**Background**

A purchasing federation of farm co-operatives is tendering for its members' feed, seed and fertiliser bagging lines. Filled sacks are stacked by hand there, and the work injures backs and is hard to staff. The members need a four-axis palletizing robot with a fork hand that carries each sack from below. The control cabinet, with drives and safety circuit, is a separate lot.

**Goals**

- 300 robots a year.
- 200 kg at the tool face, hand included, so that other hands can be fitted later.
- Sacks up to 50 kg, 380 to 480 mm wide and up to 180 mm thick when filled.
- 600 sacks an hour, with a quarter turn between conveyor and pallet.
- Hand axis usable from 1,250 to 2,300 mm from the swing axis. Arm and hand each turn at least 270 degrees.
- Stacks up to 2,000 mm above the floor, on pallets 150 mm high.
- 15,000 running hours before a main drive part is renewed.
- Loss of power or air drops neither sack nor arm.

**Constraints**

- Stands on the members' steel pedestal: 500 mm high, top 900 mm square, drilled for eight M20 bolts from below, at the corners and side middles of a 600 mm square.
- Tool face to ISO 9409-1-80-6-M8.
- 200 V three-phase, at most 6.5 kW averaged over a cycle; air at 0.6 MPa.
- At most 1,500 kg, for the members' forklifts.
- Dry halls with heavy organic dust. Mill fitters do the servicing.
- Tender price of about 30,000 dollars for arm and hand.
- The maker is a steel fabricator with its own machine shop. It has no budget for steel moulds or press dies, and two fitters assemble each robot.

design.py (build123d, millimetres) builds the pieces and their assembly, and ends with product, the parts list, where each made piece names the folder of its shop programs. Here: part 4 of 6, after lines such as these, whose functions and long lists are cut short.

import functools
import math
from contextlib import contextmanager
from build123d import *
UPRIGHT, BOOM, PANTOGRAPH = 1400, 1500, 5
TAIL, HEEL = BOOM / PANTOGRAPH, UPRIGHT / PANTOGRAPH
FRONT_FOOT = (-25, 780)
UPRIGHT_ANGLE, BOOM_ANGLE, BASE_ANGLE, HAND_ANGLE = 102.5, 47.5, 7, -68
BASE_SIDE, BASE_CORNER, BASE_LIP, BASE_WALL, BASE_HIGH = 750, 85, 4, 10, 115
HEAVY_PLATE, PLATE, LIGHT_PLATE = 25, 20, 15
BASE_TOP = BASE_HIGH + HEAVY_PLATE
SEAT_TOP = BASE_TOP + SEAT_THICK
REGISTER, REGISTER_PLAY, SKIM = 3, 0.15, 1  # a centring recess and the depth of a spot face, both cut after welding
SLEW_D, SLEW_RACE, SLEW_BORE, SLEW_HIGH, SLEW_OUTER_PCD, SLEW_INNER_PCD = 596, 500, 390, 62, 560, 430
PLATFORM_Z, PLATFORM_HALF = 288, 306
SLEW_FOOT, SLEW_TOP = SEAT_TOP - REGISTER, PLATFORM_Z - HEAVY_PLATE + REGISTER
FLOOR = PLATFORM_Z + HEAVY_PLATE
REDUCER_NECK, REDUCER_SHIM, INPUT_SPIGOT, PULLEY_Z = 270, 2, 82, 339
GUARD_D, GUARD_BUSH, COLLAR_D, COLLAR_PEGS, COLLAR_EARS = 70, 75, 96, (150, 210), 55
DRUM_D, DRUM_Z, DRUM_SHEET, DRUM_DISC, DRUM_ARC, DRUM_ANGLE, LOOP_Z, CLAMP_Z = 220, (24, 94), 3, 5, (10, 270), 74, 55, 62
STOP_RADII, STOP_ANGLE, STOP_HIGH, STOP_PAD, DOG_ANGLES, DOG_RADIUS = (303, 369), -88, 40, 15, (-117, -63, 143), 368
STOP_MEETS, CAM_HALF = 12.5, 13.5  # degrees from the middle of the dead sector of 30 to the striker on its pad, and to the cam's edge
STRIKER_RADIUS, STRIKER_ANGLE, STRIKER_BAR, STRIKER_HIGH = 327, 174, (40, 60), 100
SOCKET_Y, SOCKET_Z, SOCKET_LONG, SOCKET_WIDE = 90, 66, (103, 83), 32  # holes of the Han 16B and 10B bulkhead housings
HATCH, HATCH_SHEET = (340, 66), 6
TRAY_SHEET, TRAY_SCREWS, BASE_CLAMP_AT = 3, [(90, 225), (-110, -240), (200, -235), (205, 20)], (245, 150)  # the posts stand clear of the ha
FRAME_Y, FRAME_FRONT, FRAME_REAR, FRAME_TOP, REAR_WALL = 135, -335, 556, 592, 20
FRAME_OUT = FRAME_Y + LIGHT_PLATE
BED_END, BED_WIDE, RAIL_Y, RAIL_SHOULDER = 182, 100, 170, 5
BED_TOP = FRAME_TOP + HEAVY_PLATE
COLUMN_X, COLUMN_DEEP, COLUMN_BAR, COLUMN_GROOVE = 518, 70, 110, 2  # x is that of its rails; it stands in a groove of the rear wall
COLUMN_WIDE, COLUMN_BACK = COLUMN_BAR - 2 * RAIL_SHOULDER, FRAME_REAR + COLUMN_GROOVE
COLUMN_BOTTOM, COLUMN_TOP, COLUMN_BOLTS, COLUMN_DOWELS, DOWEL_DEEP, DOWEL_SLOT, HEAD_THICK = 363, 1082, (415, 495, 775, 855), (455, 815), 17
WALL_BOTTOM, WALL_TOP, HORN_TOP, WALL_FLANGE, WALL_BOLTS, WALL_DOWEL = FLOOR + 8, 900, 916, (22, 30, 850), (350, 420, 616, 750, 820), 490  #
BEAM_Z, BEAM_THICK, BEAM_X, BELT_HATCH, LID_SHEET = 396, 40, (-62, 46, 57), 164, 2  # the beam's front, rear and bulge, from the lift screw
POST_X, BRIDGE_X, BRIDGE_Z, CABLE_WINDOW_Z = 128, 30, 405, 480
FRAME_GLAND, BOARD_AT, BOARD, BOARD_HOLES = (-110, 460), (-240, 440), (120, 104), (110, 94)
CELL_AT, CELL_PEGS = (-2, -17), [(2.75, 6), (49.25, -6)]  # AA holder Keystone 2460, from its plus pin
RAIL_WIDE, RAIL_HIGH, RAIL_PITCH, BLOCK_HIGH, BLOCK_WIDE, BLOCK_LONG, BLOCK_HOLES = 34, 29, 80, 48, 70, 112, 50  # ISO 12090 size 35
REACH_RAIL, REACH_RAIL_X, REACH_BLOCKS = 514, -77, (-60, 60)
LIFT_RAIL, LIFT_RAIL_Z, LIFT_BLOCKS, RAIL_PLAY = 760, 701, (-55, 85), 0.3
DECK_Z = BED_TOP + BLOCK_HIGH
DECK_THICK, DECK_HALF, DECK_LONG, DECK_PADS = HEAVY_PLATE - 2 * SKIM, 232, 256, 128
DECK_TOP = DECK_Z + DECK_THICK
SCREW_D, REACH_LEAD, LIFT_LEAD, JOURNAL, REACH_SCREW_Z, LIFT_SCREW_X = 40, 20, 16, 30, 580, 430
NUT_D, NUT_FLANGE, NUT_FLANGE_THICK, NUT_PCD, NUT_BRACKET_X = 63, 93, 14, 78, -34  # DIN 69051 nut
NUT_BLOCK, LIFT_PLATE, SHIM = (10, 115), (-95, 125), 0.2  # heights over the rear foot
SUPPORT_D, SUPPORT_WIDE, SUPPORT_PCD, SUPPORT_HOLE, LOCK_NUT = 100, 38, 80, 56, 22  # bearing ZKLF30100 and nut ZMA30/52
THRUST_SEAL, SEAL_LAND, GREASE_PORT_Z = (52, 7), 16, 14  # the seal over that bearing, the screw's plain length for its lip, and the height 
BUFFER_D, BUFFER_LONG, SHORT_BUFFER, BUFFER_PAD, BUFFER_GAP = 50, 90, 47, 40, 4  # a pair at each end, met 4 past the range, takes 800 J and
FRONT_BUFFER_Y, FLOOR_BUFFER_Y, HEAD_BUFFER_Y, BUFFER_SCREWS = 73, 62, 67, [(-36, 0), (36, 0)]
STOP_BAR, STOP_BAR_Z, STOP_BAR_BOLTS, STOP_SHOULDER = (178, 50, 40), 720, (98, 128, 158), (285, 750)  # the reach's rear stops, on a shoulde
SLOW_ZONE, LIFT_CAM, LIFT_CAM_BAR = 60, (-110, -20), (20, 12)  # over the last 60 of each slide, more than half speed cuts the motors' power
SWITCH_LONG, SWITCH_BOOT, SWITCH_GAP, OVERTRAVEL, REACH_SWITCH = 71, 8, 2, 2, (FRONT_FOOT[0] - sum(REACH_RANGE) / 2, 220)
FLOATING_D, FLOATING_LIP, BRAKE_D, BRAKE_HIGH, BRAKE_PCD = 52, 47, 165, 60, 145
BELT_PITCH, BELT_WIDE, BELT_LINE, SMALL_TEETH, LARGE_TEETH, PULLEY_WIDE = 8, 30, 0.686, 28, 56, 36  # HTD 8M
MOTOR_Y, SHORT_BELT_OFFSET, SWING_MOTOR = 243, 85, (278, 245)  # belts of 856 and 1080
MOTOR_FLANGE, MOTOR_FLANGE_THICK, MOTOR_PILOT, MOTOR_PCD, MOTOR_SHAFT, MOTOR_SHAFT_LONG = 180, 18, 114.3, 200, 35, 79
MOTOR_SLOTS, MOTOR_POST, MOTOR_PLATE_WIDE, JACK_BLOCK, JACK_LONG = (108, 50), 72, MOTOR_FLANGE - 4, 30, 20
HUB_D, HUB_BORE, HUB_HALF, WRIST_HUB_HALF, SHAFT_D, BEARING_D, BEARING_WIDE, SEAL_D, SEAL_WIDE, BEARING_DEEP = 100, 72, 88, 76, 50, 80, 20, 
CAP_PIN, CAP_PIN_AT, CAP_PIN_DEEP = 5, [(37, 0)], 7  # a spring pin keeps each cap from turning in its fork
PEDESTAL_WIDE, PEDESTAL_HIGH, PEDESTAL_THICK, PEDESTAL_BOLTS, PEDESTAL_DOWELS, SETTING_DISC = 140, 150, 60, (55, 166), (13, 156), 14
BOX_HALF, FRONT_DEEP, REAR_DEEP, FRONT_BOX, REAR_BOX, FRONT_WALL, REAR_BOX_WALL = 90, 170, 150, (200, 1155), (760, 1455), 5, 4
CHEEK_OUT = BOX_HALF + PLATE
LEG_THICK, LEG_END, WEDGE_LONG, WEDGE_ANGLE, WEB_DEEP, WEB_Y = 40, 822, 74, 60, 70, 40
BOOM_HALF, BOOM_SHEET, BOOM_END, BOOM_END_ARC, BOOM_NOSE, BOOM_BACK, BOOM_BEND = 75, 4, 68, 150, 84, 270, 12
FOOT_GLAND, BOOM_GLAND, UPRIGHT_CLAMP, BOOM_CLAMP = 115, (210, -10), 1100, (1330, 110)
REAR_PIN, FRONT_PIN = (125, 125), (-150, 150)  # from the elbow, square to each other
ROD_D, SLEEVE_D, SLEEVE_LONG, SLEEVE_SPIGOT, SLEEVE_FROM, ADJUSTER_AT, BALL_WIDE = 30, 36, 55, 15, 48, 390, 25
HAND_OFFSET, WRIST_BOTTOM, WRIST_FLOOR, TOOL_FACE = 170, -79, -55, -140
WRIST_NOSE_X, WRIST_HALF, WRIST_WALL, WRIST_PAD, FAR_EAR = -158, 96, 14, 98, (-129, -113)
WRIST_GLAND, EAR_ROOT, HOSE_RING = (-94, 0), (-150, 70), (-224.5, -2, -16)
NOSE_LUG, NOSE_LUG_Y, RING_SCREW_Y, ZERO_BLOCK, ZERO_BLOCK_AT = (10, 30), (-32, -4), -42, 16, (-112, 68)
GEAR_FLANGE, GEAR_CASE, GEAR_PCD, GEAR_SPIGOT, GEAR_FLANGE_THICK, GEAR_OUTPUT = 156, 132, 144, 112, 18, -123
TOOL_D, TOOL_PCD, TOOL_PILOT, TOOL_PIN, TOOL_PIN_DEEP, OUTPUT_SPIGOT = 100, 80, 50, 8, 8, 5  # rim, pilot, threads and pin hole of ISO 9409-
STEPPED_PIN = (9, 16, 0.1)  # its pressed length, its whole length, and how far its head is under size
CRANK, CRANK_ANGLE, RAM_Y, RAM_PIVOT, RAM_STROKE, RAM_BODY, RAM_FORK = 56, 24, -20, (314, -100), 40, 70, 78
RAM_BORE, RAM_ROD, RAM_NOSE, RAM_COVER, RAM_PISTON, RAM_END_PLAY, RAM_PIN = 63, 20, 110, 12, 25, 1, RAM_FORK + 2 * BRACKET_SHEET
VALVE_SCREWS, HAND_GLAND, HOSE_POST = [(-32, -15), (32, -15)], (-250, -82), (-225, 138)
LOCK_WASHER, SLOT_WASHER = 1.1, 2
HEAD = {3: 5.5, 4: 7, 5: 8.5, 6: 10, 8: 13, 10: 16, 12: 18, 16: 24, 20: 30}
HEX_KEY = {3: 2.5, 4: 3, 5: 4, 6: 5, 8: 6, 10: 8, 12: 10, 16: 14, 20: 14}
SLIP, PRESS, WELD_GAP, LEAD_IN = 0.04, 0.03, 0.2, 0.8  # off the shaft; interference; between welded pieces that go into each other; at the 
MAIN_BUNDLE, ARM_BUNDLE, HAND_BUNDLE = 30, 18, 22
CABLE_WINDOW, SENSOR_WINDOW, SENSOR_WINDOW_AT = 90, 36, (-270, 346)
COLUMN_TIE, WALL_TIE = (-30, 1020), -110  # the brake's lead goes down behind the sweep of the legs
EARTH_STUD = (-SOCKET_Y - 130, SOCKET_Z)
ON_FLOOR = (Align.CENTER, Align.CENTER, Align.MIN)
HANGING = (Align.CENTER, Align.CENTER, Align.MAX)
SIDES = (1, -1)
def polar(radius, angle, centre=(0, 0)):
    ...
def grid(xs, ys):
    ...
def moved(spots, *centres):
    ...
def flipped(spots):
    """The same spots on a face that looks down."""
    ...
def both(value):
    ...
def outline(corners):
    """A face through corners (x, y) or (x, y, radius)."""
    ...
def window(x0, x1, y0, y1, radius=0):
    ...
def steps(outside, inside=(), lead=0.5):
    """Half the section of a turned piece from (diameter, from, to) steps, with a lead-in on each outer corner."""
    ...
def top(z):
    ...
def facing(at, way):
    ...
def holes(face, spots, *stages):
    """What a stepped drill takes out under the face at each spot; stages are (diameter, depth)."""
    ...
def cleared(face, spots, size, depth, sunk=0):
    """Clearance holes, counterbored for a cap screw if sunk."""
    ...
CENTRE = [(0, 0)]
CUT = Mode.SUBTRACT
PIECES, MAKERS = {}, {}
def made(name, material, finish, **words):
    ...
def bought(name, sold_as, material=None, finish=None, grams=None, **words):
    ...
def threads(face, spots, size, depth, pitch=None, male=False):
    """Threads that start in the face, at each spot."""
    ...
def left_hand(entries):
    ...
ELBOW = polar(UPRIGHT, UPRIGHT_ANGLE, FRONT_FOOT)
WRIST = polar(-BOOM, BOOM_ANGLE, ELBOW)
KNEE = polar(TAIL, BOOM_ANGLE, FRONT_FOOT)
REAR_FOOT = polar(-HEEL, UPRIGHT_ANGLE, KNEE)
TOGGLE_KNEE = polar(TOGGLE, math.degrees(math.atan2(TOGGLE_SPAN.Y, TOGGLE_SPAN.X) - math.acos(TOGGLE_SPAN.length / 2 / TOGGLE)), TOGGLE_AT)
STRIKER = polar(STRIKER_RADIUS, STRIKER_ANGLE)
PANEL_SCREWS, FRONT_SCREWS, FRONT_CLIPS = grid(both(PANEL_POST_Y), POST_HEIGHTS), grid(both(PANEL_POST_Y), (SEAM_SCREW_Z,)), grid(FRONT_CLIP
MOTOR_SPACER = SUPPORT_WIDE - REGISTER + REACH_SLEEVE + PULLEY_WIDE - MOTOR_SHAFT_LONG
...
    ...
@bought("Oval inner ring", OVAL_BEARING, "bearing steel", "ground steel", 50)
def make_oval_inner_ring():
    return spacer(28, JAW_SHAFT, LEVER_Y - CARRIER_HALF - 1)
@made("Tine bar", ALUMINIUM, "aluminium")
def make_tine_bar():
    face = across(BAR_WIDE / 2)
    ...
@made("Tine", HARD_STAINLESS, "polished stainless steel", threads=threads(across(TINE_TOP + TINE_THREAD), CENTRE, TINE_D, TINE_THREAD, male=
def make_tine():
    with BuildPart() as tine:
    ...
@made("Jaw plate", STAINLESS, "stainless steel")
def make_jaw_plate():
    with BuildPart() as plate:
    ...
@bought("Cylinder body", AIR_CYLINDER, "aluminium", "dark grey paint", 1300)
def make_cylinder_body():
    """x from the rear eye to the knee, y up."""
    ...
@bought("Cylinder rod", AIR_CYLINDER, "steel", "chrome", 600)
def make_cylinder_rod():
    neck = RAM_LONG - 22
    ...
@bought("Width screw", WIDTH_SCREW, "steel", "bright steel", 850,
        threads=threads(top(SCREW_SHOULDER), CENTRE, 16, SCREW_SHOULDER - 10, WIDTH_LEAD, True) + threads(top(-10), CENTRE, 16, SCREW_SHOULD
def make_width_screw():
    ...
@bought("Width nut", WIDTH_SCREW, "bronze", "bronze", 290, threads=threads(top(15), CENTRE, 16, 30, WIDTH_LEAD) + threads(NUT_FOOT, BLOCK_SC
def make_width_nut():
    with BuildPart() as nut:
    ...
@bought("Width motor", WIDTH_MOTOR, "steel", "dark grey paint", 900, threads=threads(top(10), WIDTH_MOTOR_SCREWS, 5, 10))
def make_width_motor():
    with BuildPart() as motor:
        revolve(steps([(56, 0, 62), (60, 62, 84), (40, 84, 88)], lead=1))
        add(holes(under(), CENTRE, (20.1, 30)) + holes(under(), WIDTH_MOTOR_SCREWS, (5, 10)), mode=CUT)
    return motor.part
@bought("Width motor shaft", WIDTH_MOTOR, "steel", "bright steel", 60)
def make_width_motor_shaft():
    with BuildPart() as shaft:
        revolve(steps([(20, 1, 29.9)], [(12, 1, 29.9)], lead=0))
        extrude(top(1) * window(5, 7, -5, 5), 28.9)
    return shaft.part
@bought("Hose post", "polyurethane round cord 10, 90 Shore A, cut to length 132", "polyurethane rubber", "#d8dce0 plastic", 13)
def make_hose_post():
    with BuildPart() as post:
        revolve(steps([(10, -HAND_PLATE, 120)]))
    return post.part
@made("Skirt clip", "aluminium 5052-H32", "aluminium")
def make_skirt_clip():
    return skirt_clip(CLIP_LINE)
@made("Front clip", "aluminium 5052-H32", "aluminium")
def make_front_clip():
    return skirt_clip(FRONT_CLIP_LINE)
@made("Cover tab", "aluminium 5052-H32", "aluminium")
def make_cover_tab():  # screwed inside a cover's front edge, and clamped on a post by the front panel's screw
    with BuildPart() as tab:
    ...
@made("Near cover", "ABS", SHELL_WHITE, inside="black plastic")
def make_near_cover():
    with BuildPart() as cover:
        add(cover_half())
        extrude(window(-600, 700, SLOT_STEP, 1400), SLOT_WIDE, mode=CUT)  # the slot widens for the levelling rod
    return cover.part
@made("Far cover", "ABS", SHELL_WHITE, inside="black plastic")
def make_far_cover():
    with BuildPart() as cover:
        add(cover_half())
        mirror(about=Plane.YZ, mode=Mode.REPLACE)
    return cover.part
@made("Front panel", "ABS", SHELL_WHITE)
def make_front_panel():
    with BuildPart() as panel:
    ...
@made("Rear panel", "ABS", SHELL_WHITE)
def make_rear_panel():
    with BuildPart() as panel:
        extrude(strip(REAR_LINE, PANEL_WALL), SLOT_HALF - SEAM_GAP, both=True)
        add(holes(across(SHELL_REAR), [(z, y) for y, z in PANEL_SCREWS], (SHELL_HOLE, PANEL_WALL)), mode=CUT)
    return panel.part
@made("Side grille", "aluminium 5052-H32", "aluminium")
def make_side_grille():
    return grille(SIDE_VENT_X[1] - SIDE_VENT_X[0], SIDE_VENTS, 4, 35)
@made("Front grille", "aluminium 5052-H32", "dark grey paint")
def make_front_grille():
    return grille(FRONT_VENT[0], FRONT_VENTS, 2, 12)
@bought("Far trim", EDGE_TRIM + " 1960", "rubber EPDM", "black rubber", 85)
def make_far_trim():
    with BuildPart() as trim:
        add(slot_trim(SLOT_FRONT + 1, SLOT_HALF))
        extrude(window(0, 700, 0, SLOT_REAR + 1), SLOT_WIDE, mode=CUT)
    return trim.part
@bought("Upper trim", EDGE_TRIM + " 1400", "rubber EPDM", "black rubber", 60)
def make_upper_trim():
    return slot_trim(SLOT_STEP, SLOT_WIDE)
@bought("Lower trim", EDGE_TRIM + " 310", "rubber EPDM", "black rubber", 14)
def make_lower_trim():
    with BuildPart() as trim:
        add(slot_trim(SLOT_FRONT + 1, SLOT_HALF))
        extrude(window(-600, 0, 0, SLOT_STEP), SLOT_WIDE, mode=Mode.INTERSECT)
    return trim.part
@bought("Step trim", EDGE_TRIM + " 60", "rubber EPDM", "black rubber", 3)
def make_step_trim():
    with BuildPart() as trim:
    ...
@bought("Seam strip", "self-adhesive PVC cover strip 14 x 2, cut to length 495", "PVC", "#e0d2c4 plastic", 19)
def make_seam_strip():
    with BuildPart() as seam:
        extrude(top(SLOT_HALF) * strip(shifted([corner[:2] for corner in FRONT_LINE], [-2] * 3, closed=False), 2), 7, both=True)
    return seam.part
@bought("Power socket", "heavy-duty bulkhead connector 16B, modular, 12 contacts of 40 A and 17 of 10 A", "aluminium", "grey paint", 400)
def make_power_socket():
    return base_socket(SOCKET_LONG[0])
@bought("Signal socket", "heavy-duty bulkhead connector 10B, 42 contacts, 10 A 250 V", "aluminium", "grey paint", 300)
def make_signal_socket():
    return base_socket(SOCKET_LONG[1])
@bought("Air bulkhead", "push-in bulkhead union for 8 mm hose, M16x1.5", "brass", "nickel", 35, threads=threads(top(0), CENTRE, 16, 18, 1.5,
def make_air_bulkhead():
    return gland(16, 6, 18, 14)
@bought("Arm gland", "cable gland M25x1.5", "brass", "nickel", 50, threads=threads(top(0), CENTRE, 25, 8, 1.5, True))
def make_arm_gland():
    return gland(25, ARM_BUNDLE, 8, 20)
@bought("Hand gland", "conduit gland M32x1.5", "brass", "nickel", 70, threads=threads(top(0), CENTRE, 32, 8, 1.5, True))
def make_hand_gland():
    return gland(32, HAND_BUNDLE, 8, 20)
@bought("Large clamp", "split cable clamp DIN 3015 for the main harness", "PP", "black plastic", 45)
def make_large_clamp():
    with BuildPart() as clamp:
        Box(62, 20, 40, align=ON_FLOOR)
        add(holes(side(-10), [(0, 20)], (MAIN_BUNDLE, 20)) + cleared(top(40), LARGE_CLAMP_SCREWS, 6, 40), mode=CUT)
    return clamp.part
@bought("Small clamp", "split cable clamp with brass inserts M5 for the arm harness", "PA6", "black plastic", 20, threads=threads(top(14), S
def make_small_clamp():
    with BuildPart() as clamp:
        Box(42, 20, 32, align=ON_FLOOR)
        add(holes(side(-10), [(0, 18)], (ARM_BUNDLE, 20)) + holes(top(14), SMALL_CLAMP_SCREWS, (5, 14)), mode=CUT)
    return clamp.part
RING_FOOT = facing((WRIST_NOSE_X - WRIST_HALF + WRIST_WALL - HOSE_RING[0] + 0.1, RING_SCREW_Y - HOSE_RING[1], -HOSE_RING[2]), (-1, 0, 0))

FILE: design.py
@bought("Hose ring", "hose ring clamp with a tapped foot M5", "brass", "nickel", 25, threads=threads(RING_FOOT, CENTRE, 5, 6.5))
def make_hose_ring():
    with BuildPart() as ring:
        add(holes(side(-18), CENTRE, (HAND_BUNDLE + 4, 36)) + holes(RING_FOOT, CENTRE, (8, 8)))
        extrude(window(-9, 0, -16, -4), 5 - HOSE_RING[2])
        extrude(top(-5 - HOSE_RING[2]) * window(-13, -9, RING_FOOT.origin.Y - 5, -4), 10)
        add(holes(side(-18), CENTRE, (HAND_BUNDLE, 36)) + holes(RING_FOOT, CENTRE, (5, 6.5)), mode=CUT)
    return ring.part


def grommet(hole):
    with BuildPart() as ring:
        revolve(steps([(hole + 8, -LIGHT_PLATE - 2, -LIGHT_PLATE), (hole, -LIGHT_PLATE, 0), (hole + 8, 0, 2)], [(hole - 5, -LIGHT_PLATE - 2, 2)], lead=0.8))
    return ring.part


@bought("Large grommet", "rubber edge grommet for a 90 hole in 15 plate", "rubber EPDM", "black rubber", 20)
def make_large_grommet():
    return grommet(CABLE_WINDOW)


@bought("Small grommet", "rubber edge grommet for a 36 hole in 15 plate", "rubber EPDM", "black rubber", 8)
def make_small_grommet():
    return grommet(SENSOR_WINDOW)


@bought("Tube bush", "push-in edge protection bush for tube 70 x 3", "rubber EPDM", "black rubber", 14)
def make_tube_bush():
    with BuildPart() as bush:
        revolve(steps([(GUARD_D - 5.4, -14, 0), (GUARD_D, 0, 4)], [(GUARD_D - 10, -14, 4)], lead=0.9))
    return bush.part


@bought("Tie mount", "screw-in cable tie mount M5", "PA6", "black plastic", 3, threads=threads(top(0), CENTRE, 5, 8, male=True))
def make_tie_mount():
    with BuildPart() as mount:
        Box(14, 12, 10, align=ON_FLOOR)
        Cylinder(2.5, 8, align=HANGING)
        with Locations((0, 0, 6)):
            Box(6, 12, 3, mode=CUT)
    return mount.part


@bought("Limit switch", "inductive proximity switch M12x1, long barrel, 24 V PNP normally closed, 4 mm, with cable", "brass", "nickel", 60, threads=threads(top(SWITCH_LONG), CENTRE, 12, SWITCH_LONG, 1, True))
def make_limit_switch():
    with BuildPart() as switch:
        revolve(steps([(12, 0, SWITCH_LONG), (6, SWITCH_LONG, SWITCH_LONG + SWITCH_BOOT)]))
    return switch.part

# The deck covers these while all is well, so they are the normally open kind: like the others they give 24 V then, and a broken lead trips
bought("Deck switch", "inductive proximity switch M12x1, long barrel, 24 V PNP normally open, 4 mm, with cable", "brass", "nickel", 60, threads=PIECES["Limit switch"]["threads"])(make_limit_switch)


@bought("Valve terminal", "fieldbus valve terminal 24 V 40 W: inlet check valve, two 5/2 double-solenoid valves, motor output, inputs and diffuse sack sensor", "aluminium", "black plastic", 850)
def make_valve_terminal():
    with BuildPart() as terminal:
        extrude(window(-45, 45, -74, 46, 3), -36)
        for x in both(11):
            extrude(top(-36) * window(x - 9, x + 9, -66, 20, 2), -20)
        add(holes(top(-36), [(0, 34)], (18, 22)))
        add(cleared(top(0), VALVE_SCREWS, 5, 36), mode=CUT)
    return terminal.part


@made("Junction board", "FR4", "green plastic")
def make_junction_board():
    with BuildPart() as board:
        Box(*BOARD, 1.6, align=ON_FLOOR)
        add(holes(top(1.6), BOARD_SCREWS, (4.3, 1.6)) + holes(top(1.6), moved(CELL_PEGS, CELL_AT), (2.6, 1.6)), mode=CUT)
    return board.part


@bought("Board standoff", "hexagon standoff M4x12, male and female", "brass", "nickel", 4, threads=threads(top(0), CENTRE, 4, 8, male=True) + threads(top(12), CENTRE, 4, 8))
def make_board_standoff():
    with BuildPart() as post:
        with BuildSketch():
            RegularPolygon(3.5, 6, major_radius=False)
        extrude(amount=12)
        Cylinder(2, 8, align=HANGING)
        add(holes(top(12), CENTRE, (4, 8)), mode=CUT)
    return post.part


# ---------------------------------------------------------------- standard fasteners
def socket_screw(outside, key, depth):
    with BuildPart() as screw:
        revolve(steps(outside))
        with BuildSketch(top(outside[-1][2])):
            RegularPolygon(key / 2, 6, major_radius=False)
        extrude(amount=-depth, mode=CUT)
    return screw.part


def make_cap_screw(size, length, head=None):
    return socket_screw([(size, -length, 0), (HEAD[size], 0, head or size)], HEX_KEY[size], 0.55 * (head or size))


def make_set_screw(size, length):
    return socket_screw([(size, -length, 0)], size / 2, 0.6 * size)


def make_shoulder_screw(shoulder, length, size):
    return socket_screw([(size, -length - 16, -length), (shoulder - SLIP, -length, 0), (1.5 * shoulder, 0, size - 1)], shoulder / 2, 5)


def make_button_screw(size, length):
    with BuildPart() as screw:
        revolve(Plane.XZ * outline([(0, -length), (size / 2, -length), (size / 2, 0), (0.875 * size, 0), (0.875 * size, 0.55 * size, 0.45 * size), (0, 0.55 * size)]))
        with BuildSketch(top(0.55 * size)):
            RegularPolygon(size / 3, 6, major_radius=False)
        extrude(amount=-size / 3, mode=CUT)
    return screw.part


def make_hexagon_bolt(size, length):
    with BuildPart() as bolt:
        revolve(steps([(size, -length, 1)]))
        with BuildSketch():
            RegularPolygon(HEAD[size] / 2, 6, major_radius=False)
        extrude(amount=0.625 * size)
    return bolt.part


def hexagon_nut(size, high):
    with BuildPart() as nut:
        with BuildSketch():
            RegularPolygon(HEAD[size] / 2, 6, major_radius=False)
            Circle(size / 2, mode=CUT)
        extrude(amount=high)
    return nut.part


def stop_nut(size, hexagon, high):
    with BuildPart() as nut:
        add(hexagon_nut(size, hexagon))
        revolve(steps([(1.5 * size, hexagon - 1, high)], [(size, hexagon - 1, high)], lead=0.8))
    return nut.part


@bought("Nut M6", "ISO7040 M6")
def make_cover_nut():
    return stop_nut(6, 5.2, 7)


@bought("Nut M8", "ISO7040 M8")
def make_small_stop_nut():
    return stop_nut(8, 6.8, 9.2)


@bought("Nut M10", "ISO7040 M10")
def make_stop_nut():
    return stop_nut(10, 8.4, 11.4)


@bought("Stop nut M12", "ISO7040 M12")
def make_large_stop_nut():
    return stop_nut(12, 10.8, 14.4)


@bought("Small lock washer", "ribbed lock washer, Schnorr S 10", "spring steel", "blackened steel", 0.8)
def make_small_lock_washer():
    return spacer(16, 10.5, LOCK_WASHER)


@bought("Cover washer", "ISO7089 M6")
def make_cover_washer():
    return spacer(12, 6.4, 1.6)


@bought("Slot washer", "ISO7089 M10")
def make_slot_washer():
    return spacer(20, 10.5, SLOT_WASHER)


@bought("Earth washer", "serrated lock washer DIN 6798 A 6.4", "spring steel", "zinc steel", 0.4)
def make_earth_washer():
    return spacer(11, 6.4, 0.7)


@bought("Lock washer", "ribbed lock washer, Schnorr S 12", "spring steel", "blackened steel", 1)
def make_lock_washer():
    return spacer(18, 13, LOCK_WASHER)


def make_dowel(size, length):
    with BuildPart() as pin:
        revolve(steps([(size, 0, length)]))
    return pin.part


@bought("Stepped pin", "stepped locating pin, shank 8 m6 x 9, head 7.9 x 7, hardened and ground", "steel", "ground steel", 6)
def make_stepped_pin():  # clocks a piece that a pilot or a dowel centres; its head leaves room for the scatter of their distance
    shank, long, under_size = STEPPED_PIN
    with BuildPart() as pin:
        revolve(steps([(TOOL_PIN, 0, shank), (TOOL_PIN - under_size, shank, long)]))
    return pin.part


@bought("Cap pin", "spring pin ISO 8752 5 x 12", "spring steel", "blackened steel", 1)
def make_cap_pin():
    with BuildPart() as pin:
        revolve(steps([(CAP_PIN + SLIP, 0, 12)], [(CAP_PIN - 2, 0, 12)], lead=0.3))
    return pin.part


for name, size, length in (("Crank pin", 12, 50), ("Knee pin", 12, 75), ("Pedestal dowel", 12, 32), ("Tool dowel", TOOL_PIN, 16)):
    bought(name, f"ISO2338 {size}x{length}")(functools.partial(make_dowel, size, length))
for name, standard, size, high in (("Nut M12", "ISO4032 M12", 12, 10.8), ("Jam nut M16", "ISO4035 M16", 16, 8), ("Nut M20", "ISO4032 M20", 20, 18),
                                   ("Thin nut M20", "ISO4035 M20x1.5", 20, 10), ("Thin nut M12", "ISO4035 M12x1", 12, 6)):
    bought(name, standard, finish="zinc steel")(functools.partial(hexagon_nut, size, high))
bought("Left-hand nut M20", "thin hexagon nut DIN 439 B, M20x1.5 left-hand", "steel", "zinc steel", 35,
       threads=left_hand(threads(top(10), CENTRE, 20, 10, 1.5)))(functools.partial(hexagon_nut, 20, 10))
bought("Cylinder pin", f"shoulder screw ISO 7379 12 x {RAM_PIN}, M10", "alloy steel", "blackened steel", 105,
       threads=threads(top(-RAM_PIN), CENTRE, 10, 16, male=True))(functools.partial(make_shoulder_screw, 12, RAM_PIN, 10))
bought("Short rod bolt", "low head cap screw DIN 7984 M20x60", "alloy steel", "zinc steel", 190,
       threads=threads(top(-BALL_WIDE), CENTRE, 20, 60 - BALL_WIDE, male=True))(functools.partial(make_cap_screw, 20, 60, 11))


# ---------------------------------------------------------------- every copy, its body and its step in the order of assembly
PLACES, BODIES, JOINS, ORDER, TIES = {}, {"base": []}, [], [[]], {}
UP, DOWN, AHEAD, BACK, LEFT, RIGHT = (0, 0, 1), (0, 0, -1), (1, 0, 0), (-1, 0, 0), (0, 1, 0), (0, -1, 0)
FLIP, TO_X, WORLD = Rot(180, 0, 0), Rot(0, 90, 0), Location()


def point(frame, *local):
    return [round(c, 4) for c in (frame * Pos(*local)).position]


def direction(frame, local):
    return [round(c, 6) for c in (frame * Pos(*local)).position - frame.position]


def copy(name, body, at):
    PLACES.setdefault(name, []).append(at)
    BODIES.setdefault(body, []).append(f"{name}-{len(PLACES[name])}")
    return BODIES[body][-1]


def step(copies, frame=WORLD, way=UP, travel=100):
    ORDER[-1].append({"put": copies, "from": direction(frame, way), "travel": travel})
    return copies


def comes_along(*path):
    """The last step's way in has several moves, given from its place outward."""
    ORDER[-1][-1] = {"put": ORDER[-1][-1]["put"], "path": path}


def put(name, body, at, way=UP, travel=100, **joins):
    """One copy in a step of its own; it comes from way, in its own coordinates."""
    new = step([copy(name, body, at)], at, way, travel)[0]
    JOINS.extend([new, other, kind] for kind, others in joins.items() for other in ([others] if isinstance(others, str) else others))
    return new


def unit(at, *parts, way=UP, travel=100):
    """The parts (name, body) or (name, body, shift) of one bought unit."""
    return step([copy(name, body, at * shift[0] if shift else at) for name, body, *shift in parts], at, way, travel)


def screws(body, at, spots, size, length, kind="Cap screw", travel=0):
    """Screws whose heads bear on the face at. Those without a lock washer or stop nut get thread locker, the shell's excepted."""
    standard, maker = {"Cap screw": ("ISO4762", make_cap_screw), "Button screw": ("ISO7380", make_button_screw), "Set screw": ("ISO4026", make_set_screw),
                       "Hexagon bolt": ("ISO4017", make_hexagon_bolt)}[kind]
    name = f"{kind} M{size}x{length}"
    if name not in PIECES:
        bought(name, f"{standard} M{size}x{length}", finish="zinc steel" if size <= 6 and length <= 25 else None)(functools.partial(maker, size, length))
    return step([copy(name, body, at * Pos(*spot)) for spot in spots], at, UP, travel or length + 10)


@contextmanager
def aside(name, frame=WORLD, way=UP, travel=300):
    """What is put inside is built on the bench and then brought in as one."""
    ORDER.append([])
    yield
    inner = ORDER.pop()
    ORDER[-1].append({"group": name, "steps": inner})
    step(["@" + name], frame, way, travel)


def in_arm(pivot, angle=0):
    return Plane.XZ.location * Pos(*pivot) * Rot(0, 0, angle)


def z_at(z):
    return Pos(0, 0, z)


def two_sides(frame):
    return frame, frame * FLIP


ARM, BASE = in_arm((0, 0)), Rot(0, 0, BASE_ANGLE)
FRONT, REAR = in_arm(FRONT_FOOT, UPRIGHT_ANGLE), in_arm(REAR_FOOT, UPRIGHT_ANGLE)
LINK, JIB = in_arm(FRONT_FOOT, BOOM_ANGLE), in_arm(WRIST, BOOM_ANGLE)
AT_FOOT, AT_HEEL, AT_KNEE, AT_ELBOW, AT_WRIST, AT_TAIL = *map(in_arm, (FRONT_FOOT, REAR_FOOT, KNEE, ELBOW, WRIST)), JIB * Pos(BOOM + TAIL, 0)
REAR_ROD, FRONT_ROD = AT_FOOT * Pos(*REAR_PIN) * Rot(0, 0, UPRIGHT_ANGLE), AT_WRIST * Pos(*FRONT_PIN) * Rot(0, 0, BOOM_ANGLE)
GEARBOX = AT_WRIST * HAND_AXIS.location
HAND = GEARBOX * z_at(TOOL_FACE) * Rot(0, 0, HAND_ANGLE)
BASE_WALL_FACE = BASE * across(BASE_SIDE / 2 - BASE_LIP).location
CONNECTORS = BASE_WALL_FACE * Pos(0, SOCKET_Z, HATCH_SHEET)
EARTH_FACE = BASE_WALL_FACE * Pos(*EARTH_STUD, -BASE_WALL) * FLIP
BASE_CLAMP = BASE * Plane((*BASE_CLAMP_AT, CLAMP_Z), UP, AHEAD).location * z_at(-20)
DRUM = Rot(0, 0, DRUM_ANGLE)
UPRIGHT_CLIP = FRONT * Plane((UPRIGHT_CLAMP, FRONT_WALL - FRONT_DEEP / 2, 0), (0, 0, 1), (0, 1, 0)).location
BOOM_CLIP = JIB * Pos(*BOOM_CLAMP, BOOM_SHEET - BOOM_HALF) * Rot(0, 0, 90)
JAWS = {"right": (HAND, 1), "left": (HAND * Rot(0, 0, 180), -1)}


def on_far_frame(x, z, out=0):
    return Plane((x, FRAME_OUT + out, z), (-1, 0, 0), (0, 1, 0)).location


def on_near_frame(x, z, out=0):
    return side(-FRAME_OUT - out).location * Pos(x, z)


def on_cover(face, way):
    """A face in the shell's coordinates, on the near (-1) or the far (1) side."""
    return Plane(*((v.X, way * v.Z, v.Y) for v in (face.origin, face.x_dir, face.z_dir))).location


def ram_frame(jaw):
    frame, way = JAWS[jaw]
    return frame * Plane((RAM_PIVOT[0], way * RAM_Y, RAM_PIVOT[1]), (TOGGLE_KNEE[0] - RAM_PIVOT[0], 0, TOGGLE_KNEE[1] - RAM_PIVOT[1]), (0, 1, 0)).location


def fit_bearing(housing, body, other, mouth, pressed=True):
    """A taper roller bearing and its seal, into a bore whose mouth looks along z."""
    outer, _ = unit(mouth * z_at(-BEARING_DEEP), ("Taper outer ring", body), ("Taper inner ring", other), travel=50)
    if pressed:
        JOINS.append([outer, housing, "press"])
    put("Shaft seal", body, mouth * z_at(-1 - SEAL_WIDE), travel=20, press=housing)


def fit_hub(housing, body, other, at, half=HUB_HALF):
    fit_bearing(housing, body, other, at * z_at(half))
    put("Pivot spacer" if half == HUB_HALF else "Wrist spacer", other, at * z_at(BEARING_DEEP - half), DOWN, 2 * half)
    fit_bearing(housing, body, other, at * FLIP * z_at(half))


def pin_pivot(body, at, fork, shaft="Pivot shaft", caps=("Pivot cap", "Pivot cap"), face=CHEEK_OUT, spot_face=CHEEK_OUT - SKIM):
    put(shaft, body, at, travel=260)
    for end, cheek, cap in zip(two_sides(at), fork, caps):
        put("Cap pin", body, end * Pos(*CAP_PIN_AT[0], spot_face - CAP_PIN_DEEP), travel=40, press=cheek)
        put(cap, body, end * z_at(face), travel=60)
        if cap != "Elbow stub":
            seat = 36 if cap == "Trunnion" else 6
            put("Lock washer", body, end * z_at(face + seat), travel=60)
            screws(body, end * z_at(face + seat + LOCK_WASHER), CENTRE, 12, seat + 24)


def fit_pulley(name, key, shaft, body, at, travel=150):
    put(key, body, at, AHEAD, 15)
    wheel = put(name, body, at, DOWN, travel)
    screws(body, at * across(shaft / 2 + 3 + 10).location, CENTRE, 6, 10, "Set screw")
    return wheel


def fit_belt(name, large, small):
    # With the motor slid in by 3, the belt is looped round the motor's pulley and then pushed on to the large one from its free end, which has no rim
    ORDER[-1].append({"put": [copy(name, "turret", Plane(large.position, small.position - large.position, direction(large, UP)).location)], "in_place": "wound"})


def fit_slot_screws(face, length):
    """They hold a motor's plate, on washers that bridge its slots."""
    step([copy("Slot washer", "turret", face * Pos(*spot)) for spot in PLATE_SLOTS], face, travel=20)
    screws("turret", face * z_at(SLOT_WASHER), PLATE_SLOTS, 10, length)


def fit_jack_screw(flange, way):
    """It bears on the middle of the motor plate's inner edge; way points from there to the frame."""
    edge = Vector(point(flange, 0, 0, -LIGHT_PLATE / 2)) + Vector(way) * MOTOR_PLATE_WIDE / 2
    screws("turret", facing(edge, way).location * z_at(JACK_LONG), CENTRE, 8, JACK_LONG, "Set screw")


def fit_motor(axis, kind, at, way, travel, turn=0):
    """The motor on its plate, with key and pulley; at is the middle of its flange. Gives the pulley's place."""
    wheel = at * z_at(PULLEY_WIDE / 2 - MOTOR_SHAFT_LONG)
    with aside(f"{axis} motor", at, way, travel):
        put("Motor plate", "turret", at * z_at(-LIGHT_PLATE))
        unit(at, (f"{kind} stator", "turret", Rot(0, 0, turn)), (f"{kind} rotor", f"{axis} rotor"))
        screws("turret", at * z_at(MOTOR_FLANGE_THICK), MOTOR_BOLTS, 12, 30)
        fit_pulley("Motor pulley", "Motor key", MOTOR_SHAFT, f"{axis} rotor", wheel)
    return wheel


def fit_rail(name, length, blocks, body, at, end=AHEAD):
    put(name, "turret", at, travel=60)
    screws("turret", at * z_at(RAIL_HIGH - 12), grid(rail_holes(length), (0,)), 8, 30)
    for x in blocks:
        put("Guide block", body, at * Pos(x, 0), end, round(length / 2 - end[0] * x + BLOCK_LONG))


def fit_switch(tip, wall_out):
    """Screwed in from behind until its gap is right, and locked by a nut on the wall's back."""
    put("Limit switch", "turret", tip, travel=SWITCH_LONG)
    put("Thin nut M12", "turret", tip * z_at(wall_out), travel=SWITCH_LONG - wall_out + 5)


def fit_deck_switch(tip, stands_out):
    """The same, with the nut on its tip."""
    put("Deck switch", "turret", tip, travel=SWITCH_LONG)
    put("Thin nut M12", "turret", tip * z_at(stands_out) * FLIP, travel=stands_out + 5)


def fit_cover_screws(at, spots, length=20):
    step([copy("Cover washer", "turret", at * Pos(*spot)) for spot in spots], at, travel=20)
    screws("turret", at * z_at(1.6), spots, 6, length, "Button screw")


def fit_tie(name, body, at, turn=0):
    """A tie mount; the bundle lies on it along y."""
    TIES[name] = put("Tie mount", body, at * Rot(0, 0, turn + 90), travel=15), at * Rot(0, 0, turn)


def build_base():
    with aside("base"):
        foot = put("Base foot", "base", BASE)
        walls = [put(name, "base", at, (1, 1, 0), weld=foot) for name, at in (("Socket wall", BASE), ("Base wall", BASE * Rot(0, 0, 180)))]
        plate = put("Base top", "base", BASE * z_at(BASE_HIGH), weld=walls)
        put("Ring seat", "base", BASE * z_at(BASE_TOP), weld=plate)
        put("Clamp post", "base", BASE_CLAMP, BACK, weld=plate)
        for spot in TRAY_SCREWS:
            put("Tray post", "base", BASE * Pos(*spot, BASE_HIGH) * FLIP, weld=plate)
        put("Guard bush", "base", z_at(BASE_HIGH), travel=30, press=plate)
        unit(z_at(REDUCER_FOOT), ("Swing reducer flange", "base", BASE), ("Swing reducer case", "turret"), ("Swing reducer input", "swing input"), travel=260)
        screws("base", BASE * z_at(BASE_HIGH) * FLIP, FLANGE_BOLTS, 12, 45)
        unit(WORLD, ("Slewing outer ring", "base", BASE * z_at(SLEW_FOOT)), ("Slewing inner ring", "turret", z_at(SLEW_TOP)), travel=220)
        ring_top, cam_middle = BASE * z_at(SLEW_FOOT + SLEW_HIGH), polar(SLEW_OUTER_PCD / 2, CAM_ANGLE)
        screws("base", ring_top, [spot for spot in SLEW_OUTER_BOLTS if math.dist(spot, cam_middle) > math.dist(*CAM_BOLTS)], 12, 80)
        put("Limit cam", "base", ring_top * Rot(0, 0, CAM_ANGLE))
        screws("base", ring_top * Rot(0, 0, CAM_ANGLE) * z_at(PLATE - 12), CAM_BOLTS, 12, 90)
        put("Grease nipple", "base", BASE * Pos(*polar(SLEW_OUTER_PCD / 2, 260.5), SLEW_FOOT + SLEW_HIGH))
        stop = BASE * Rot(0, 0, STOP_ANGLE) * z_at(SEAT_TOP)
        block = put("Swing stop", "base", stop)
        screws("base", stop * z_at(STOP_HIGH - 17), STOP_BOLTS, 16, 45)
        for flank in (stop, stop * z_at(STOP_HIGH) * FLIP):
            put("Stop pad", "base", flank * Rot(0, 0, -STOP_MEETS) * Pos(STRIKER_RADIUS, STRIKER_BAR[1] / 2), RIGHT, 20, glue=block)
        for angle in DOG_ANGLES:
            dog = BASE * Rot(0, 0, angle) * Pos(DOG_RADIUS, 0, SEAT_TOP)
            put("Swing dog", "base", dog)
            screws("base", dog * z_at(PLATE), CENTRE, 12, 35)
        put("Large clamp", "base", BASE_CLAMP)
        comes_along(direction(BASE, (20, 0, SOCKET_Z - CLAMP_Z)), direction(BASE, (200, 0, 0)))  # through the hatch
        screws("base", BASE_CLAMP * z_at(40), LARGE_CLAMP_SCREWS, 6, 50)
        put("Connector plate", "base", CONNECTORS * z_at(-HATCH_SHEET))
        screws("base", CONNECTORS, HATCH_SCREWS, 6, 16)
        for name, y, long in zip(("Power socket", "Signal socket"), both(SOCKET_Y), SOCKET_LONG):
            put(name, "base", CONNECTORS * Pos(y, 0), travel=30)
            screws("base", CONNECTORS * Pos(y, 0, 4), SOCKET_HOLES[long], 4, 10)
        put("Air bulkhead", "base", CONNECTORS, travel=30)
        put("Earth washer", "base", EARTH_FACE, travel=250)
        screws("base", EARTH_FACE * z_at(0.7), CENTRE, 6, 10, travel=250)


def fix_to_rear_wall(bolts, dowels):
    back = across(FRAME_REAR + REAR_WALL).location
    for spot in dowels:
        put("Pedestal dowel", "turret", back * Pos(*spot) * FLIP, DOWN, 40, press="Rear wall-1")
    screws("turret", back * z_at(-7), bolts, 12, 30)


def build_frame():
    put("Reducer shim", "turret", z_at(PLATFORM_Z + REGISTER))
    with aside("turning frame"):
        platform = put("Platform", "turret", z_at(PLATFORM_Z))
        put("Turntable ring", "turret", z_at(PLATFORM_Z - HEAVY_PLATE), DOWN, weld=platform)
        put("Striker", "turret", Pos(*STRIKER, PLATFORM_Z) * Rot(0, 0, STRIKER_ANGLE), DOWN, weld=platform)
        put("Screw post", "turret", across(POST_X).location, LEFT, weld=platform)
        frames = [put(name, "turret", side(y).location, LEFT, weld=platform) for name, y in (("Near frame", -FRAME_Y), ("Far frame", FRAME_OUT))]
        put("Bearing beam", "turret", Pos(LIFT_SCREW_X, 0, BEAM_Z), travel=WALL_TOP - FLOOR, weld=frames)
        front = put("Front wall", "turret", across(FRAME_FRONT - PLATE).location, DOWN, weld=[platform, *frames])
        put("Jack block", "turret", Plane((FRAME_FRONT - PLATE, 2 - FRAME_OUT, REACH_MOTOR[1]), BACK, LEFT).location, AHEAD, weld=front)
        for y, frame in zip(both(FLANGE_Y), frames):
            put("Wall flange", "turret", Pos(COLUMN_BACK, y), AHEAD, weld=[platform, frame])
        for name, frame in zip(("Near rail bed", "Far rail bed"), frames):
            put(name, "turret", z_at(FRAME_TOP), travel=200, weld=frame)
        for y, z in FRONT_SCREWS:
            put("Long post", "turret", facing((FRAME_FRONT - PLATE, y, z), BACK).location, weld=front)
    screws("turret", z_at(FLOOR), CASE_BOLTS, 12, 45, "Hexagon bolt", travel=COLUMN_TOP - BASE_TOP)
    screws("turret", z_at(PLATFORM_Z), SLEW_INNER_BOLTS, 16, 50, travel=COLUMN_TOP - BASE_TOP)
    tip = SLEW_FOOT + SLEW_HIGH + PLATE + SWITCH_GAP
    fit_switch(Pos(*SWING_SWITCH, tip), FLOOR - tip)
    with aside("rear wall", way=AHEAD, travel=100):
        rear = put("Rear wall", "turret", across(FRAME_REAR).location)
        for y, z in PANEL_SCREWS:  # stud welded
            put("Short post", "turret", facing((FRAME_REAR + REAR_WALL, y, z), AHEAD).location, weld=rear)
            put("Rear cover post", "turret", on_cover(post_foot(z), math.copysign(1, y)), weld=rear)
    fix_to_rear_wall(grid(both(FLANGE_Y), WALL_BOLTS), grid(both(FLANGE_Y), (WALL_DOWEL,)))


def fit_upright_motor(axis, kind, spot, x, belt_name, turn):
    flange = Pos(*spot, FLOOR + MOTOR_POST + LIGHT_PLATE)
    step([copy("Motor post", "turret", Pos(*post, FLOOR)) for post in moved(PLATE_SLOTS, spot)])
    small = fit_motor(axis, kind, flange, (0, math.copysign(1, spot[1]), 0), 250, turn)
    fit_slot_screws(flange, 110)
    fit_belt(belt_name, Pos(x, 0, PULLEY_Z), small)
    fit_jack_screw(flange, RIGHT if spot[1] > 0 else LEFT)


def build_swing():
    put("Swing pulley", "swing input", z_at(PULLEY_Z), travel=WALL_TOP - FLOOR)
    screws("swing input", z_at(PULLEY_Z + PULLEY_WIDE / 2), INPUT_BOLTS, 8, 50)
    fit_upright_motor("swing", "Swing servo", SWING_MOTOR, 0, "Swing belt", 90)
    with aside("cable drum", way=DOWN, travel=400):
        guard = put("Guard tube", "turret", WORLD)
        disc = put("Drum disc", "turret", DRUM * z_at(DRUM_Z[1]), DOWN, weld=guard)
        put("Drum wall", "turret", DRUM * Rot(0, 0, DRUM_ARC[0]) * z_at(sum(DRUM_Z) / 2), DOWN, weld=disc)
        grip = DRUM * Plane((*DRUM_CLAMP, CLAMP_Z), UP, AHEAD).location * z_at(-20)
        put("Drum post", "turret", grip, BACK, weld=disc)
        put("Tube bush", "turret", z_at(DRUM_Z[1]) * FLIP, travel=30, press=guard)
        put("Large clamp", "turret", grip)
        screws("turret", grip * z_at(40), LARGE_CLAMP_SCREWS, 6, 50)
    put("Tube collar", "turret", z_at(GUARD_TOP - PLATE), travel=WALL_TOP - FLOOR)
    for face in collar_pegs(COLLAR_D, GUARD_TOP - PLATE / 2):
        screws("turret", face.location, CENTRE, 8, 16)
    bridge = Plane((BRIDGE_X, 0, BRIDGE_Z), LEFT, BACK).location
    put("Cable bridge", "turret", bridge, RIGHT, 250)
    for face in (on_near_frame, on_far_frame):
        screws("turret", face(BRIDGE_X, BRIDGE_Z), CENTRE, 8, 30)
    screws("turret", z_at(BRIDGE_Z + 10), COLLAR_BOLTS, 8, 35)
    put("Large clamp", "turret", bridge * z_at(10), travel=30)
    screws("turret", bridge * z_at(50), LARGE_CLAMP_SCREWS, 6, 50)

def build_lift():
    carriage = Pos(LIFT_SCREW_X, 0, REAR_FOOT[1])
    shoulder, head = Pos(LIFT_SCREW_X, 0, LIFT_SHOULDER) * Rot(0, 0, -90), Pos(LIFT_SCREW_X, 0, COLUMN_TOP)
    seat = Pos(LIFT_SCREW_X, 0, BEAM_Z + REGISTER) * FLIP
    for y in both(FLOOR_BUFFER_Y):
        put("Buffer", "turret", Pos(round(REAR_FOOT[0]), y, FLOOR), travel=WALL_TOP - FLOOR)
    unit(seat, ("Thrust outer ring", "turret"), ("Thrust inner rings", "lift screw"), travel=140)
    screws("turret", seat * z_at(SUPPORT_WIDE - 9), THRUST_BOLTS, 8, 45, travel=140)
    beam = Pos(LIFT_SCREW_X, 0, BEAM_Z)
    put("Thrust seal", "turret", beam * z_at(BEAM_THICK - THRUST_SEAL[1]), travel=20, press="Bearing beam-1")
    put("Grease nipple", "turret", beam * GREASE_PORT.location, travel=15)
    with aside("lift unit", travel=850):
        put("Column", "turret", Pos(COLUMN_X, 0))
        for way in SIDES:
            fit_rail("Lift rail", LIFT_RAIL, [REAR_FOOT[1] + z - LIFT_RAIL_Z for z in LIFT_BLOCKS], "lift carriage", Plane((COLUMN_X, way * COLUMN_WIDE / 2, LIFT_RAIL_Z), UP, (0, way, 0)).location)
        for at in PLACES["Guide block"]:
            put("Friction shim", "lift carriage", at * z_at(BLOCK_HIGH))
        with aside("lift head", way=BACK):
            block = put("Nut block", "lift carriage", carriage)
            webs = [put("Lift web", "lift carriage", AT_HEEL * z_at(z), BACK, weld=block) for z in (WEB_Y, -WEB_Y - HEAVY_PLATE)]
            fit_hub(put("Pivot hub", "lift carriage", AT_HEEL, BACK, weld=webs), "lift carriage", "rear upright", AT_HEEL)
        for y, face in ((-LIFT_HALF, side(-LIFT_HALF - LIGHT_PLATE).location), (LIFT_HALF + LIGHT_PLATE, side(LIFT_HALF + LIGHT_PLATE).location * FLIP)):
            put("Lift plate", "lift carriage", carriage * side(y).location, UP if y < 0 else DOWN)
            for spots, size, length in ((NUT_BLOCK_BOLTS, 16, 40), (moved(BLOCK_BOLTS, *grid((COLUMN_X - LIFT_SCREW_X,), LIFT_BLOCKS)), 8, 25)):
                screws("lift carriage", carriage * face, [(x, z if y < 0 else -z) for x, z in spots], size, length)
        cam = carriage * face * Pos(0, -sum(LIFT_CAM))
        put("Lift cam", "lift carriage", cam)
        screws("lift carriage", cam * z_at(LIFT_CAM_BAR[1] - 6), LIFT_CAM_SCREWS, 6, 16)
        nut = carriage * z_at(NUT_BLOCK[1]) * Rot(0, 0, 90)
        screw, _ = unit(WORLD, ("Lift screw", "lift screw", shoulder), ("Lift nut", "lift carriage", nut), travel=560)
        screws("lift carriage", nut * z_at(NUT_FLANGE_THICK), NUT_BOLTS, 8, 30)
        put("Grease nipple", "lift carriage", nut * Pos(*NUT_NIPPLE, NUT_FLANGE_THICK), travel=15)
        with aside("column head"):
            put("Column head", "turret", head)
            for y in both(HEAD_BUFFER_Y):
                put("Short buffer", "turret", head * Pos(0, y) * FLIP, travel=25)
                screws("turret", head * Pos(0, y, BUFFER_PAD - SHORT_BUFFER) * FLIP, BUFFER_SCREWS, 8, 20)
        screws("turret", Pos(COLUMN_X, 0, COLUMN_TOP + HEAD_THICK - 16.5), HEAD_BOLTS, 16, 50)
        rings = unit(head * z_at(2), ("Floating outer ring", "turret"), ("Floating inner ring", "lift screw"))
        JOINS.append([rings[1], screw, "press"])
        put("Brake spacer", "lift screw", head * z_at(17))
        put("Screw key", "lift screw", shoulder * Pos((25 - JOURNAL) / 2, 0, BRAKE_KEY_Z - LIFT_SHOULDER), AHEAD, 15)
        unit(head * z_at(HEAD_THICK), ("Brake body", "turret"), ("Brake disc", "lift screw", Rot(0, 0, -90)))
        screws("turret", head * z_at(HEAD_THICK + BRAKE_HIGH - 9), BRAKE_BOLTS, 8, 65)
        hub_top = head * z_at(HEAD_THICK + BRAKE_HUB[1])
        put("Brake washer", "lift screw", hub_top)
        put("Small lock washer", "lift screw", hub_top * z_at(5))
        screws("lift screw", hub_top * z_at(5 + LOCK_WASHER), CENTRE, 10, 25)
    fix_to_rear_wall(grid(both(25), COLUMN_BOLTS), grid((0,), COLUMN_DOWELS))
    fit_tie("column tie", "turret", across(COLUMN_BACK).location * Pos(*COLUMN_TIE))
    fit_tie("wall tie", "turret", Pos(FRAME_REAR + REAR_WALL / 2, WALL_TIE, WALL_TOP))
    fit_pulley("Screw pulley", "Screw key", JOURNAL, "lift screw", shoulder * z_at(PULLEY_WIDE / 2 - LIFT_STACK), 80)
    put("Lock nut", "lift screw", shoulder * z_at(-LIFT_STACK) * FLIP, travel=40)
    for x, z in LIFT_SWITCHES:
        reach_in = FRAME_OUT - LIFT_HALF - LIGHT_PLATE - 12 - SWITCH_GAP
        fit_switch(on_far_frame(x, z, -reach_in), reach_in)


def build_reach():
    deck, axis = Pos(FRONT_FOOT[0], 0, DECK_Z), across(0).location * Pos(0, REACH_SCREW_Z)
    for way in SIDES:
        put("Buffer", "turret", facing((FRAME_FRONT, way * FRONT_BUFFER_Y, REACH_SCREW_Z), AHEAD).location, travel=25)
        fit_deck_switch(Pos(REACH_SWITCH[0], way * REACH_SWITCH[1], DECK_Z - SWITCH_GAP) * FLIP, BLOCK_HIGH - SWITCH_GAP)
    for y in both(RAIL_Y):
        fit_rail("Reach rail", REACH_RAIL, [FRONT_FOOT[0] + x - REACH_RAIL_X for x in REACH_BLOCKS[::-1]], "reach carriage", Pos(REACH_RAIL_X, y, BED_TOP), BACK)
    nut = axis * z_at(FRONT_FOOT[0] + NUT_BRACKET_X + SKIM) * FLIP
    with aside("reach carriage"):
        plate = put("Deck", "reach carriage", deck)
        put("Nut bracket", "reach carriage", nut * z_at(SKIM) * FLIP, RIGHT, weld=plate)
        for spot in grid(*map(both, PEDESTAL_DOWELS)):
            put("Pedestal dowel", "reach carriage", deck * Pos(*spot, DECK_THICK - 18), travel=30, press=plate)
        put("Reach nut", "reach carriage", nut)  # on its transfer sleeve, until the screw is wound in
        screws("reach carriage", nut * z_at(NUT_FLANGE_THICK), NUT_BOLTS, 8, 30)
        put("Grease nipple", "reach carriage", nut * Pos(*NUT_NIPPLE, NUT_FLANGE_THICK), travel=15)
    screws("reach carriage", deck * z_at(DECK_THICK - 8.5), moved(BLOCK_BOLTS, *grid(REACH_BLOCKS, both(RAIL_Y))), 8, 25)
    screw = put("Reach screw", "reach screw", axis * z_at(REACH_SHOULDER), DOWN, 560)
    front = axis * z_at(REACH_SHOULDER) * FLIP
    unit(front, ("Support outer ring", "turret"), ("Support inner rings", "reach screw"), travel=130)
    screws("turret", front * z_at(SUPPORT_WIDE), SUPPORT_BOLTS, 8, 50, travel=52)
    put("Reach sleeve", "reach screw", front * z_at(SUPPORT_WIDE))
    rings = unit(axis * z_at(POST_X + 2), ("Floating outer ring", "turret"), ("Floating inner ring", "reach screw"), travel=30)
    JOINS.append([rings[1], screw, "press"])
    wheel = axis * z_at(REACH_SHOULDER - REACH_STACK + PULLEY_WIDE / 2)
    fit_pulley("Screw pulley", "Screw key", JOURNAL, "reach screw", wheel)
    put("Lock nut", "reach screw", front * z_at(REACH_STACK), travel=40)
    flange = across(FRAME_FRONT - PLATE - MOTOR_SPACER).location * Pos(*REACH_MOTOR) * Rot(0, 0, 90)
    step([copy("Motor spacer", "turret", flange * Pos(*spot)) for spot in PLATE_SLOTS], flange, DOWN)
    small = fit_motor("reach", "Servo", flange, DOWN, 300, 180)
    fit_slot_screws(flange * z_at(-LIGHT_PLATE) * FLIP, 40)
    fit_belt("Screw belt", wheel, small)
    fit_jack_screw(flange, LEFT)


def build_rear_stops():
    for flank in two_sides(in_arm((STOP_BAR_X, STOP_BAR_Z))):
        bar = flank * z_at(FRAME_OUT)
        put("Stop bar", "turret", bar)
        screws("turret", bar * z_at(STOP_BAR[2] - 14.5), grid(STOP_BAR_BOLTS, (0,)), 16, 40)
        put("Buffer", "turret", bar * facing((0, 0, STOP_BAR[2] / 2), BACK).location, travel=25)


def build_lift_motor():
    fit_upright_motor("lift", "Lift servo", LIFT_MOTOR, LIFT_SCREW_X, "Screw belt", 180)
    lid = Pos(LIFT_SCREW_X, 0, PLATFORM_Z) * FLIP
    put("Belt lid", "turret", lid, travel=30)
    screws("turret", lid * z_at(LID_SHEET), LID_SCREWS, 6, 12, "Button screw")


def build_arm():
    elbow, knee, tail = FRONT * Pos(UPRIGHT, 0) * Rot(0, 0, 180), REAR * Pos(HEEL, 0), REAR * Pos(UPRIGHT + HEEL, 0) * Rot(0, 0, 180)
    pedestals = {"near": AT_FOOT * z_at(FRAME_Y), "far": AT_FOOT * Rot(0, 180, 0) * z_at(FRAME_Y)}
    with aside("front upright and link", travel=400):
        box = put("Front box", "front upright", FRONT)
        foot_fork = [put("Foot cheek", "front upright", end * z_at(BOX_HALF), weld=box) for end in two_sides(FRONT)]
        elbow_fork = [put("Elbow cheek", "front upright", end * z_at(BOX_HALF), weld=box) for end in two_sides(elbow)]
        put("Arm gland", "front upright", FRONT * FLIP * Pos(FOOT_GLAND, 0, BOX_HALF + HEAVY_PLATE), travel=20)
        put("Small clamp", "front upright", UPRIGHT_CLIP, LEFT)
        screws("front upright", UPRIGHT_CLIP * FLIP * z_at(FRONT_WALL), SMALL_CLAMP_SCREWS, 5, 16)
        with aside("lower link", LINK, AHEAD):
            first = put("Pivot hub", "link", AT_FOOT)
            webs = [put("Link web", "link", end * z_at(WEB_Y), AHEAD, weld=first) for end in two_sides(LINK)]
            second = put("Pivot hub", "link", LINK * Pos(TAIL, 0), AHEAD, weld=webs)
            fit_hub(first, "link", "front upright", AT_FOOT)
            fit_hub(second, "link", "rear upright", AT_KNEE)
        pin_pivot("front upright", FRONT, foot_fork, caps=("Trunnion", "Trunnion"), spot_face=BOX_HALF + HEAVY_PLATE - SKIM)
        for name, end in pedestals.items():
            with aside(f"{name} pedestal", end, travel=60):
                pedestal = put("Pedestal", "reach carriage", end)
                put("Setting disc", "reach carriage", end * z_at(BEARING_DEEP), DOWN, 50)
                fit_bearing(pedestal, "reach carriage", "front upright", end * FLIP, pressed=False)
    screws("reach carriage", Pos(FRONT_FOOT[0], 0, DECK_TOP + PEDESTAL_HIGH - 30), grid(*map(both, PEDESTAL_BOLTS)), 12, 140)
    for end in pedestals.values():
        screws("reach carriage", end * z_at(BEARING_DEEP + SETTING_DISC + 25), CENTRE, 16, 25, "Set screw")
        put("Jam nut M16", "reach carriage", end * z_at(PEDESTAL_THICK), travel=20)
    with aside("rear upright", REAR, AHEAD, 600):
        box = put("Rear box", "rear upright", REAR)
        tail_fork = [put("Tail cheek", "rear upright", end * z_at(BOX_HALF), weld=box) for end in two_sides(tail)]
        legs = [put("Leg", "rear upright", REAR * z_at(way * (BOX_HALF + LEG_THICK / 2)), (0, 0, way), weld=box) for way in SIDES]
        for end, leg in zip(two_sides(REAR), legs):
            put("Leg wedge", "rear upright", end * Pos(LEG_END, 0, BOX_HALF + LEG_THICK / 2), weld=[leg, box])
        heel_fork, knee_fork = ([put("Leg boss", "rear upright", end * z_at(BOX_HALF), weld=leg) for end, leg in zip(two_sides(at), legs)] for at in (REAR, knee))
    pin_pivot("rear upright", REAR, heel_fork)
    pin_pivot("rear upright", knee, knee_fork)
    with aside("boom", FRONT, AHEAD, 400):
        far = put("Boom far side", "boom", JIB * z_at(-BOOM_HALF))
        ridge, floor = (put(name, "boom", JIB, weld=far) for name in ("Boom top", "Boom bottom"))
        ends = [put("Boom end", "boom", JIB * Pos(x, 0) * Rot(0, 0, angle), travel=160, weld=far) for x, angle in ((0, 120), (BOOM + TAIL, -90))]
        near = put("Boom near side", "boom", JIB * z_at(BOOM_HALF - BOOM_SHEET), weld=[ridge, floor, *ends])
        pivots = (("Wrist hub", "wrist", AT_WRIST, WRIST_HUB_HALF), ("Pivot hub", "front upright", AT_ELBOW, HUB_HALF), ("Pivot hub", "rear upright", AT_TAIL, HUB_HALF))
        hubs = [put(name, "boom", at, travel=200, weld=[near, far, floor] if at is AT_ELBOW else [near, far]) for name, _, at, _ in pivots]
        for housing, (_, other, at, half) in zip(hubs, pivots):
            fit_hub(housing, "boom", other, at, half)
        put("Arm gland", "boom", JIB * Pos(*BOOM_GLAND, -BOOM_HALF) * FLIP, travel=20)
        put("Small clamp", "boom", BOOM_CLIP)
        comes_along(direction(JIB, (BOOM + HUB_D - BOOM_CLAMP[0], 0, 0)), direction(JIB, (0, -250, 0)))  # over the elbow hub, as the cables do
        screws("boom", BOOM_CLIP * FLIP * z_at(BOOM_SHEET), SMALL_CLAMP_SCREWS, 5, 16)
    pin_pivot("front upright", elbow, elbow_fork, caps=("Elbow stub", "Pivot cap"))
    pin_pivot("rear upright", tail, tail_fork)


def build_wrist():
    with aside("wrist", way=BACK):
        housing = put("Wrist housing", "wrist", AT_WRIST)
        put("Hose ring", "wrist", AT_WRIST * Pos(*HOSE_RING), LEFT)
        screws("wrist", AT_WRIST * facing((WRIST_NOSE_X - WRIST_HALF, RING_SCREW_Y, 0), BACK).location, CENTRE, 5, 20, "Button screw")
        put("Arm gland", "wrist", AT_WRIST * Pos(*WRIST_GLAND, -WRIST_HALF) * FLIP, travel=20)
        with aside("hand drive", way=DOWN):
            unit(GEARBOX, ("Hand reducer case", "wrist"), ("Hand reducer output", "hand", Rot(0, 0, HAND_ANGLE)), ("Hand reducer input", "hand rotor"))
            unit(GEARBOX * z_at(WRIST_FLOOR), ("Hand servo stator", "wrist"), ("Hand servo rotor", "hand rotor"))
            screws("wrist", GEARBOX * z_at(WRIST_FLOOR + 8), HAND_MOTOR_BOLTS, 6, 20)
        screws("wrist", GEARBOX * z_at(WRIST_BOTTOM - GEAR_FLANGE_THICK) * FLIP, GEAR_BOLTS, 6, 30)
        mark = AT_WRIST * side(WRIST_BOTTOM).location * Pos(*ZERO_BLOCK_AT) * Rot(0, 0, 45)
        put("Zero block", "wrist", mark)
        screws("wrist", mark * z_at(ZERO_BLOCK - 4), CENTRE, 6, 25)
        with aside("tool flange", HAND, DOWN, 100):  # its pin is pressed in on the bench and slips into the reducer, whose bearing so takes no pressing force
            flange = put("Tool flange", "hand", HAND)
            put("Stepped pin", "hand", HAND * Pos(*TOOL_DOWEL, TOOL_PIN_DEEP), travel=20, press=flange)
        screws("hand", HAND * z_at(9) * FLIP, flipped(OUTPUT_BOLTS), 8, 20)
    pin_pivot("wrist", AT_WRIST, [housing] * 2, "Wrist shaft", ("Wrist cap", "Wrist cap"), WRIST_PAD, WRIST_PAD)


def fit_rod_end(body, other, at, name="Left-hand rod end", nut="Left-hand nut M20"):
    """A rod end with its lock nut; x points from the ball into the rod."""
    with aside(f"{name.lower()} of the {body}", at, BACK, 50):
        unit(at, (name, body), (f"{name} ball", other))
        put(nut, body, at * TO_X * z_at(SLEEVE_FROM - 10), travel=50)


def fit_rod_pin(name, body, ball):
    """The pin goes into the ball from the near side, and an end screw keeps it there."""
    put(name, body, ball * z_at(BALL_WIDE / 2))
    put("Pin washer", body, ball * FLIP * z_at(BALL_WIDE / 2))
    screws(body, ball * FLIP * z_at(BALL_WIDE / 2 + 3), CENTRE, 8, 16)


def weld_rod(name, body, frame, ends):
    tube = put(name, body, frame * TO_X)
    for sleeve, at in (("Rod sleeve", z_at(ends[0] - SLEEVE_LONG)), ("Left-hand sleeve", z_at(ends[1] + SLEEVE_LONG) * FLIP)):
        put(sleeve, body, frame * TO_X * at, DOWN, weld=tube)
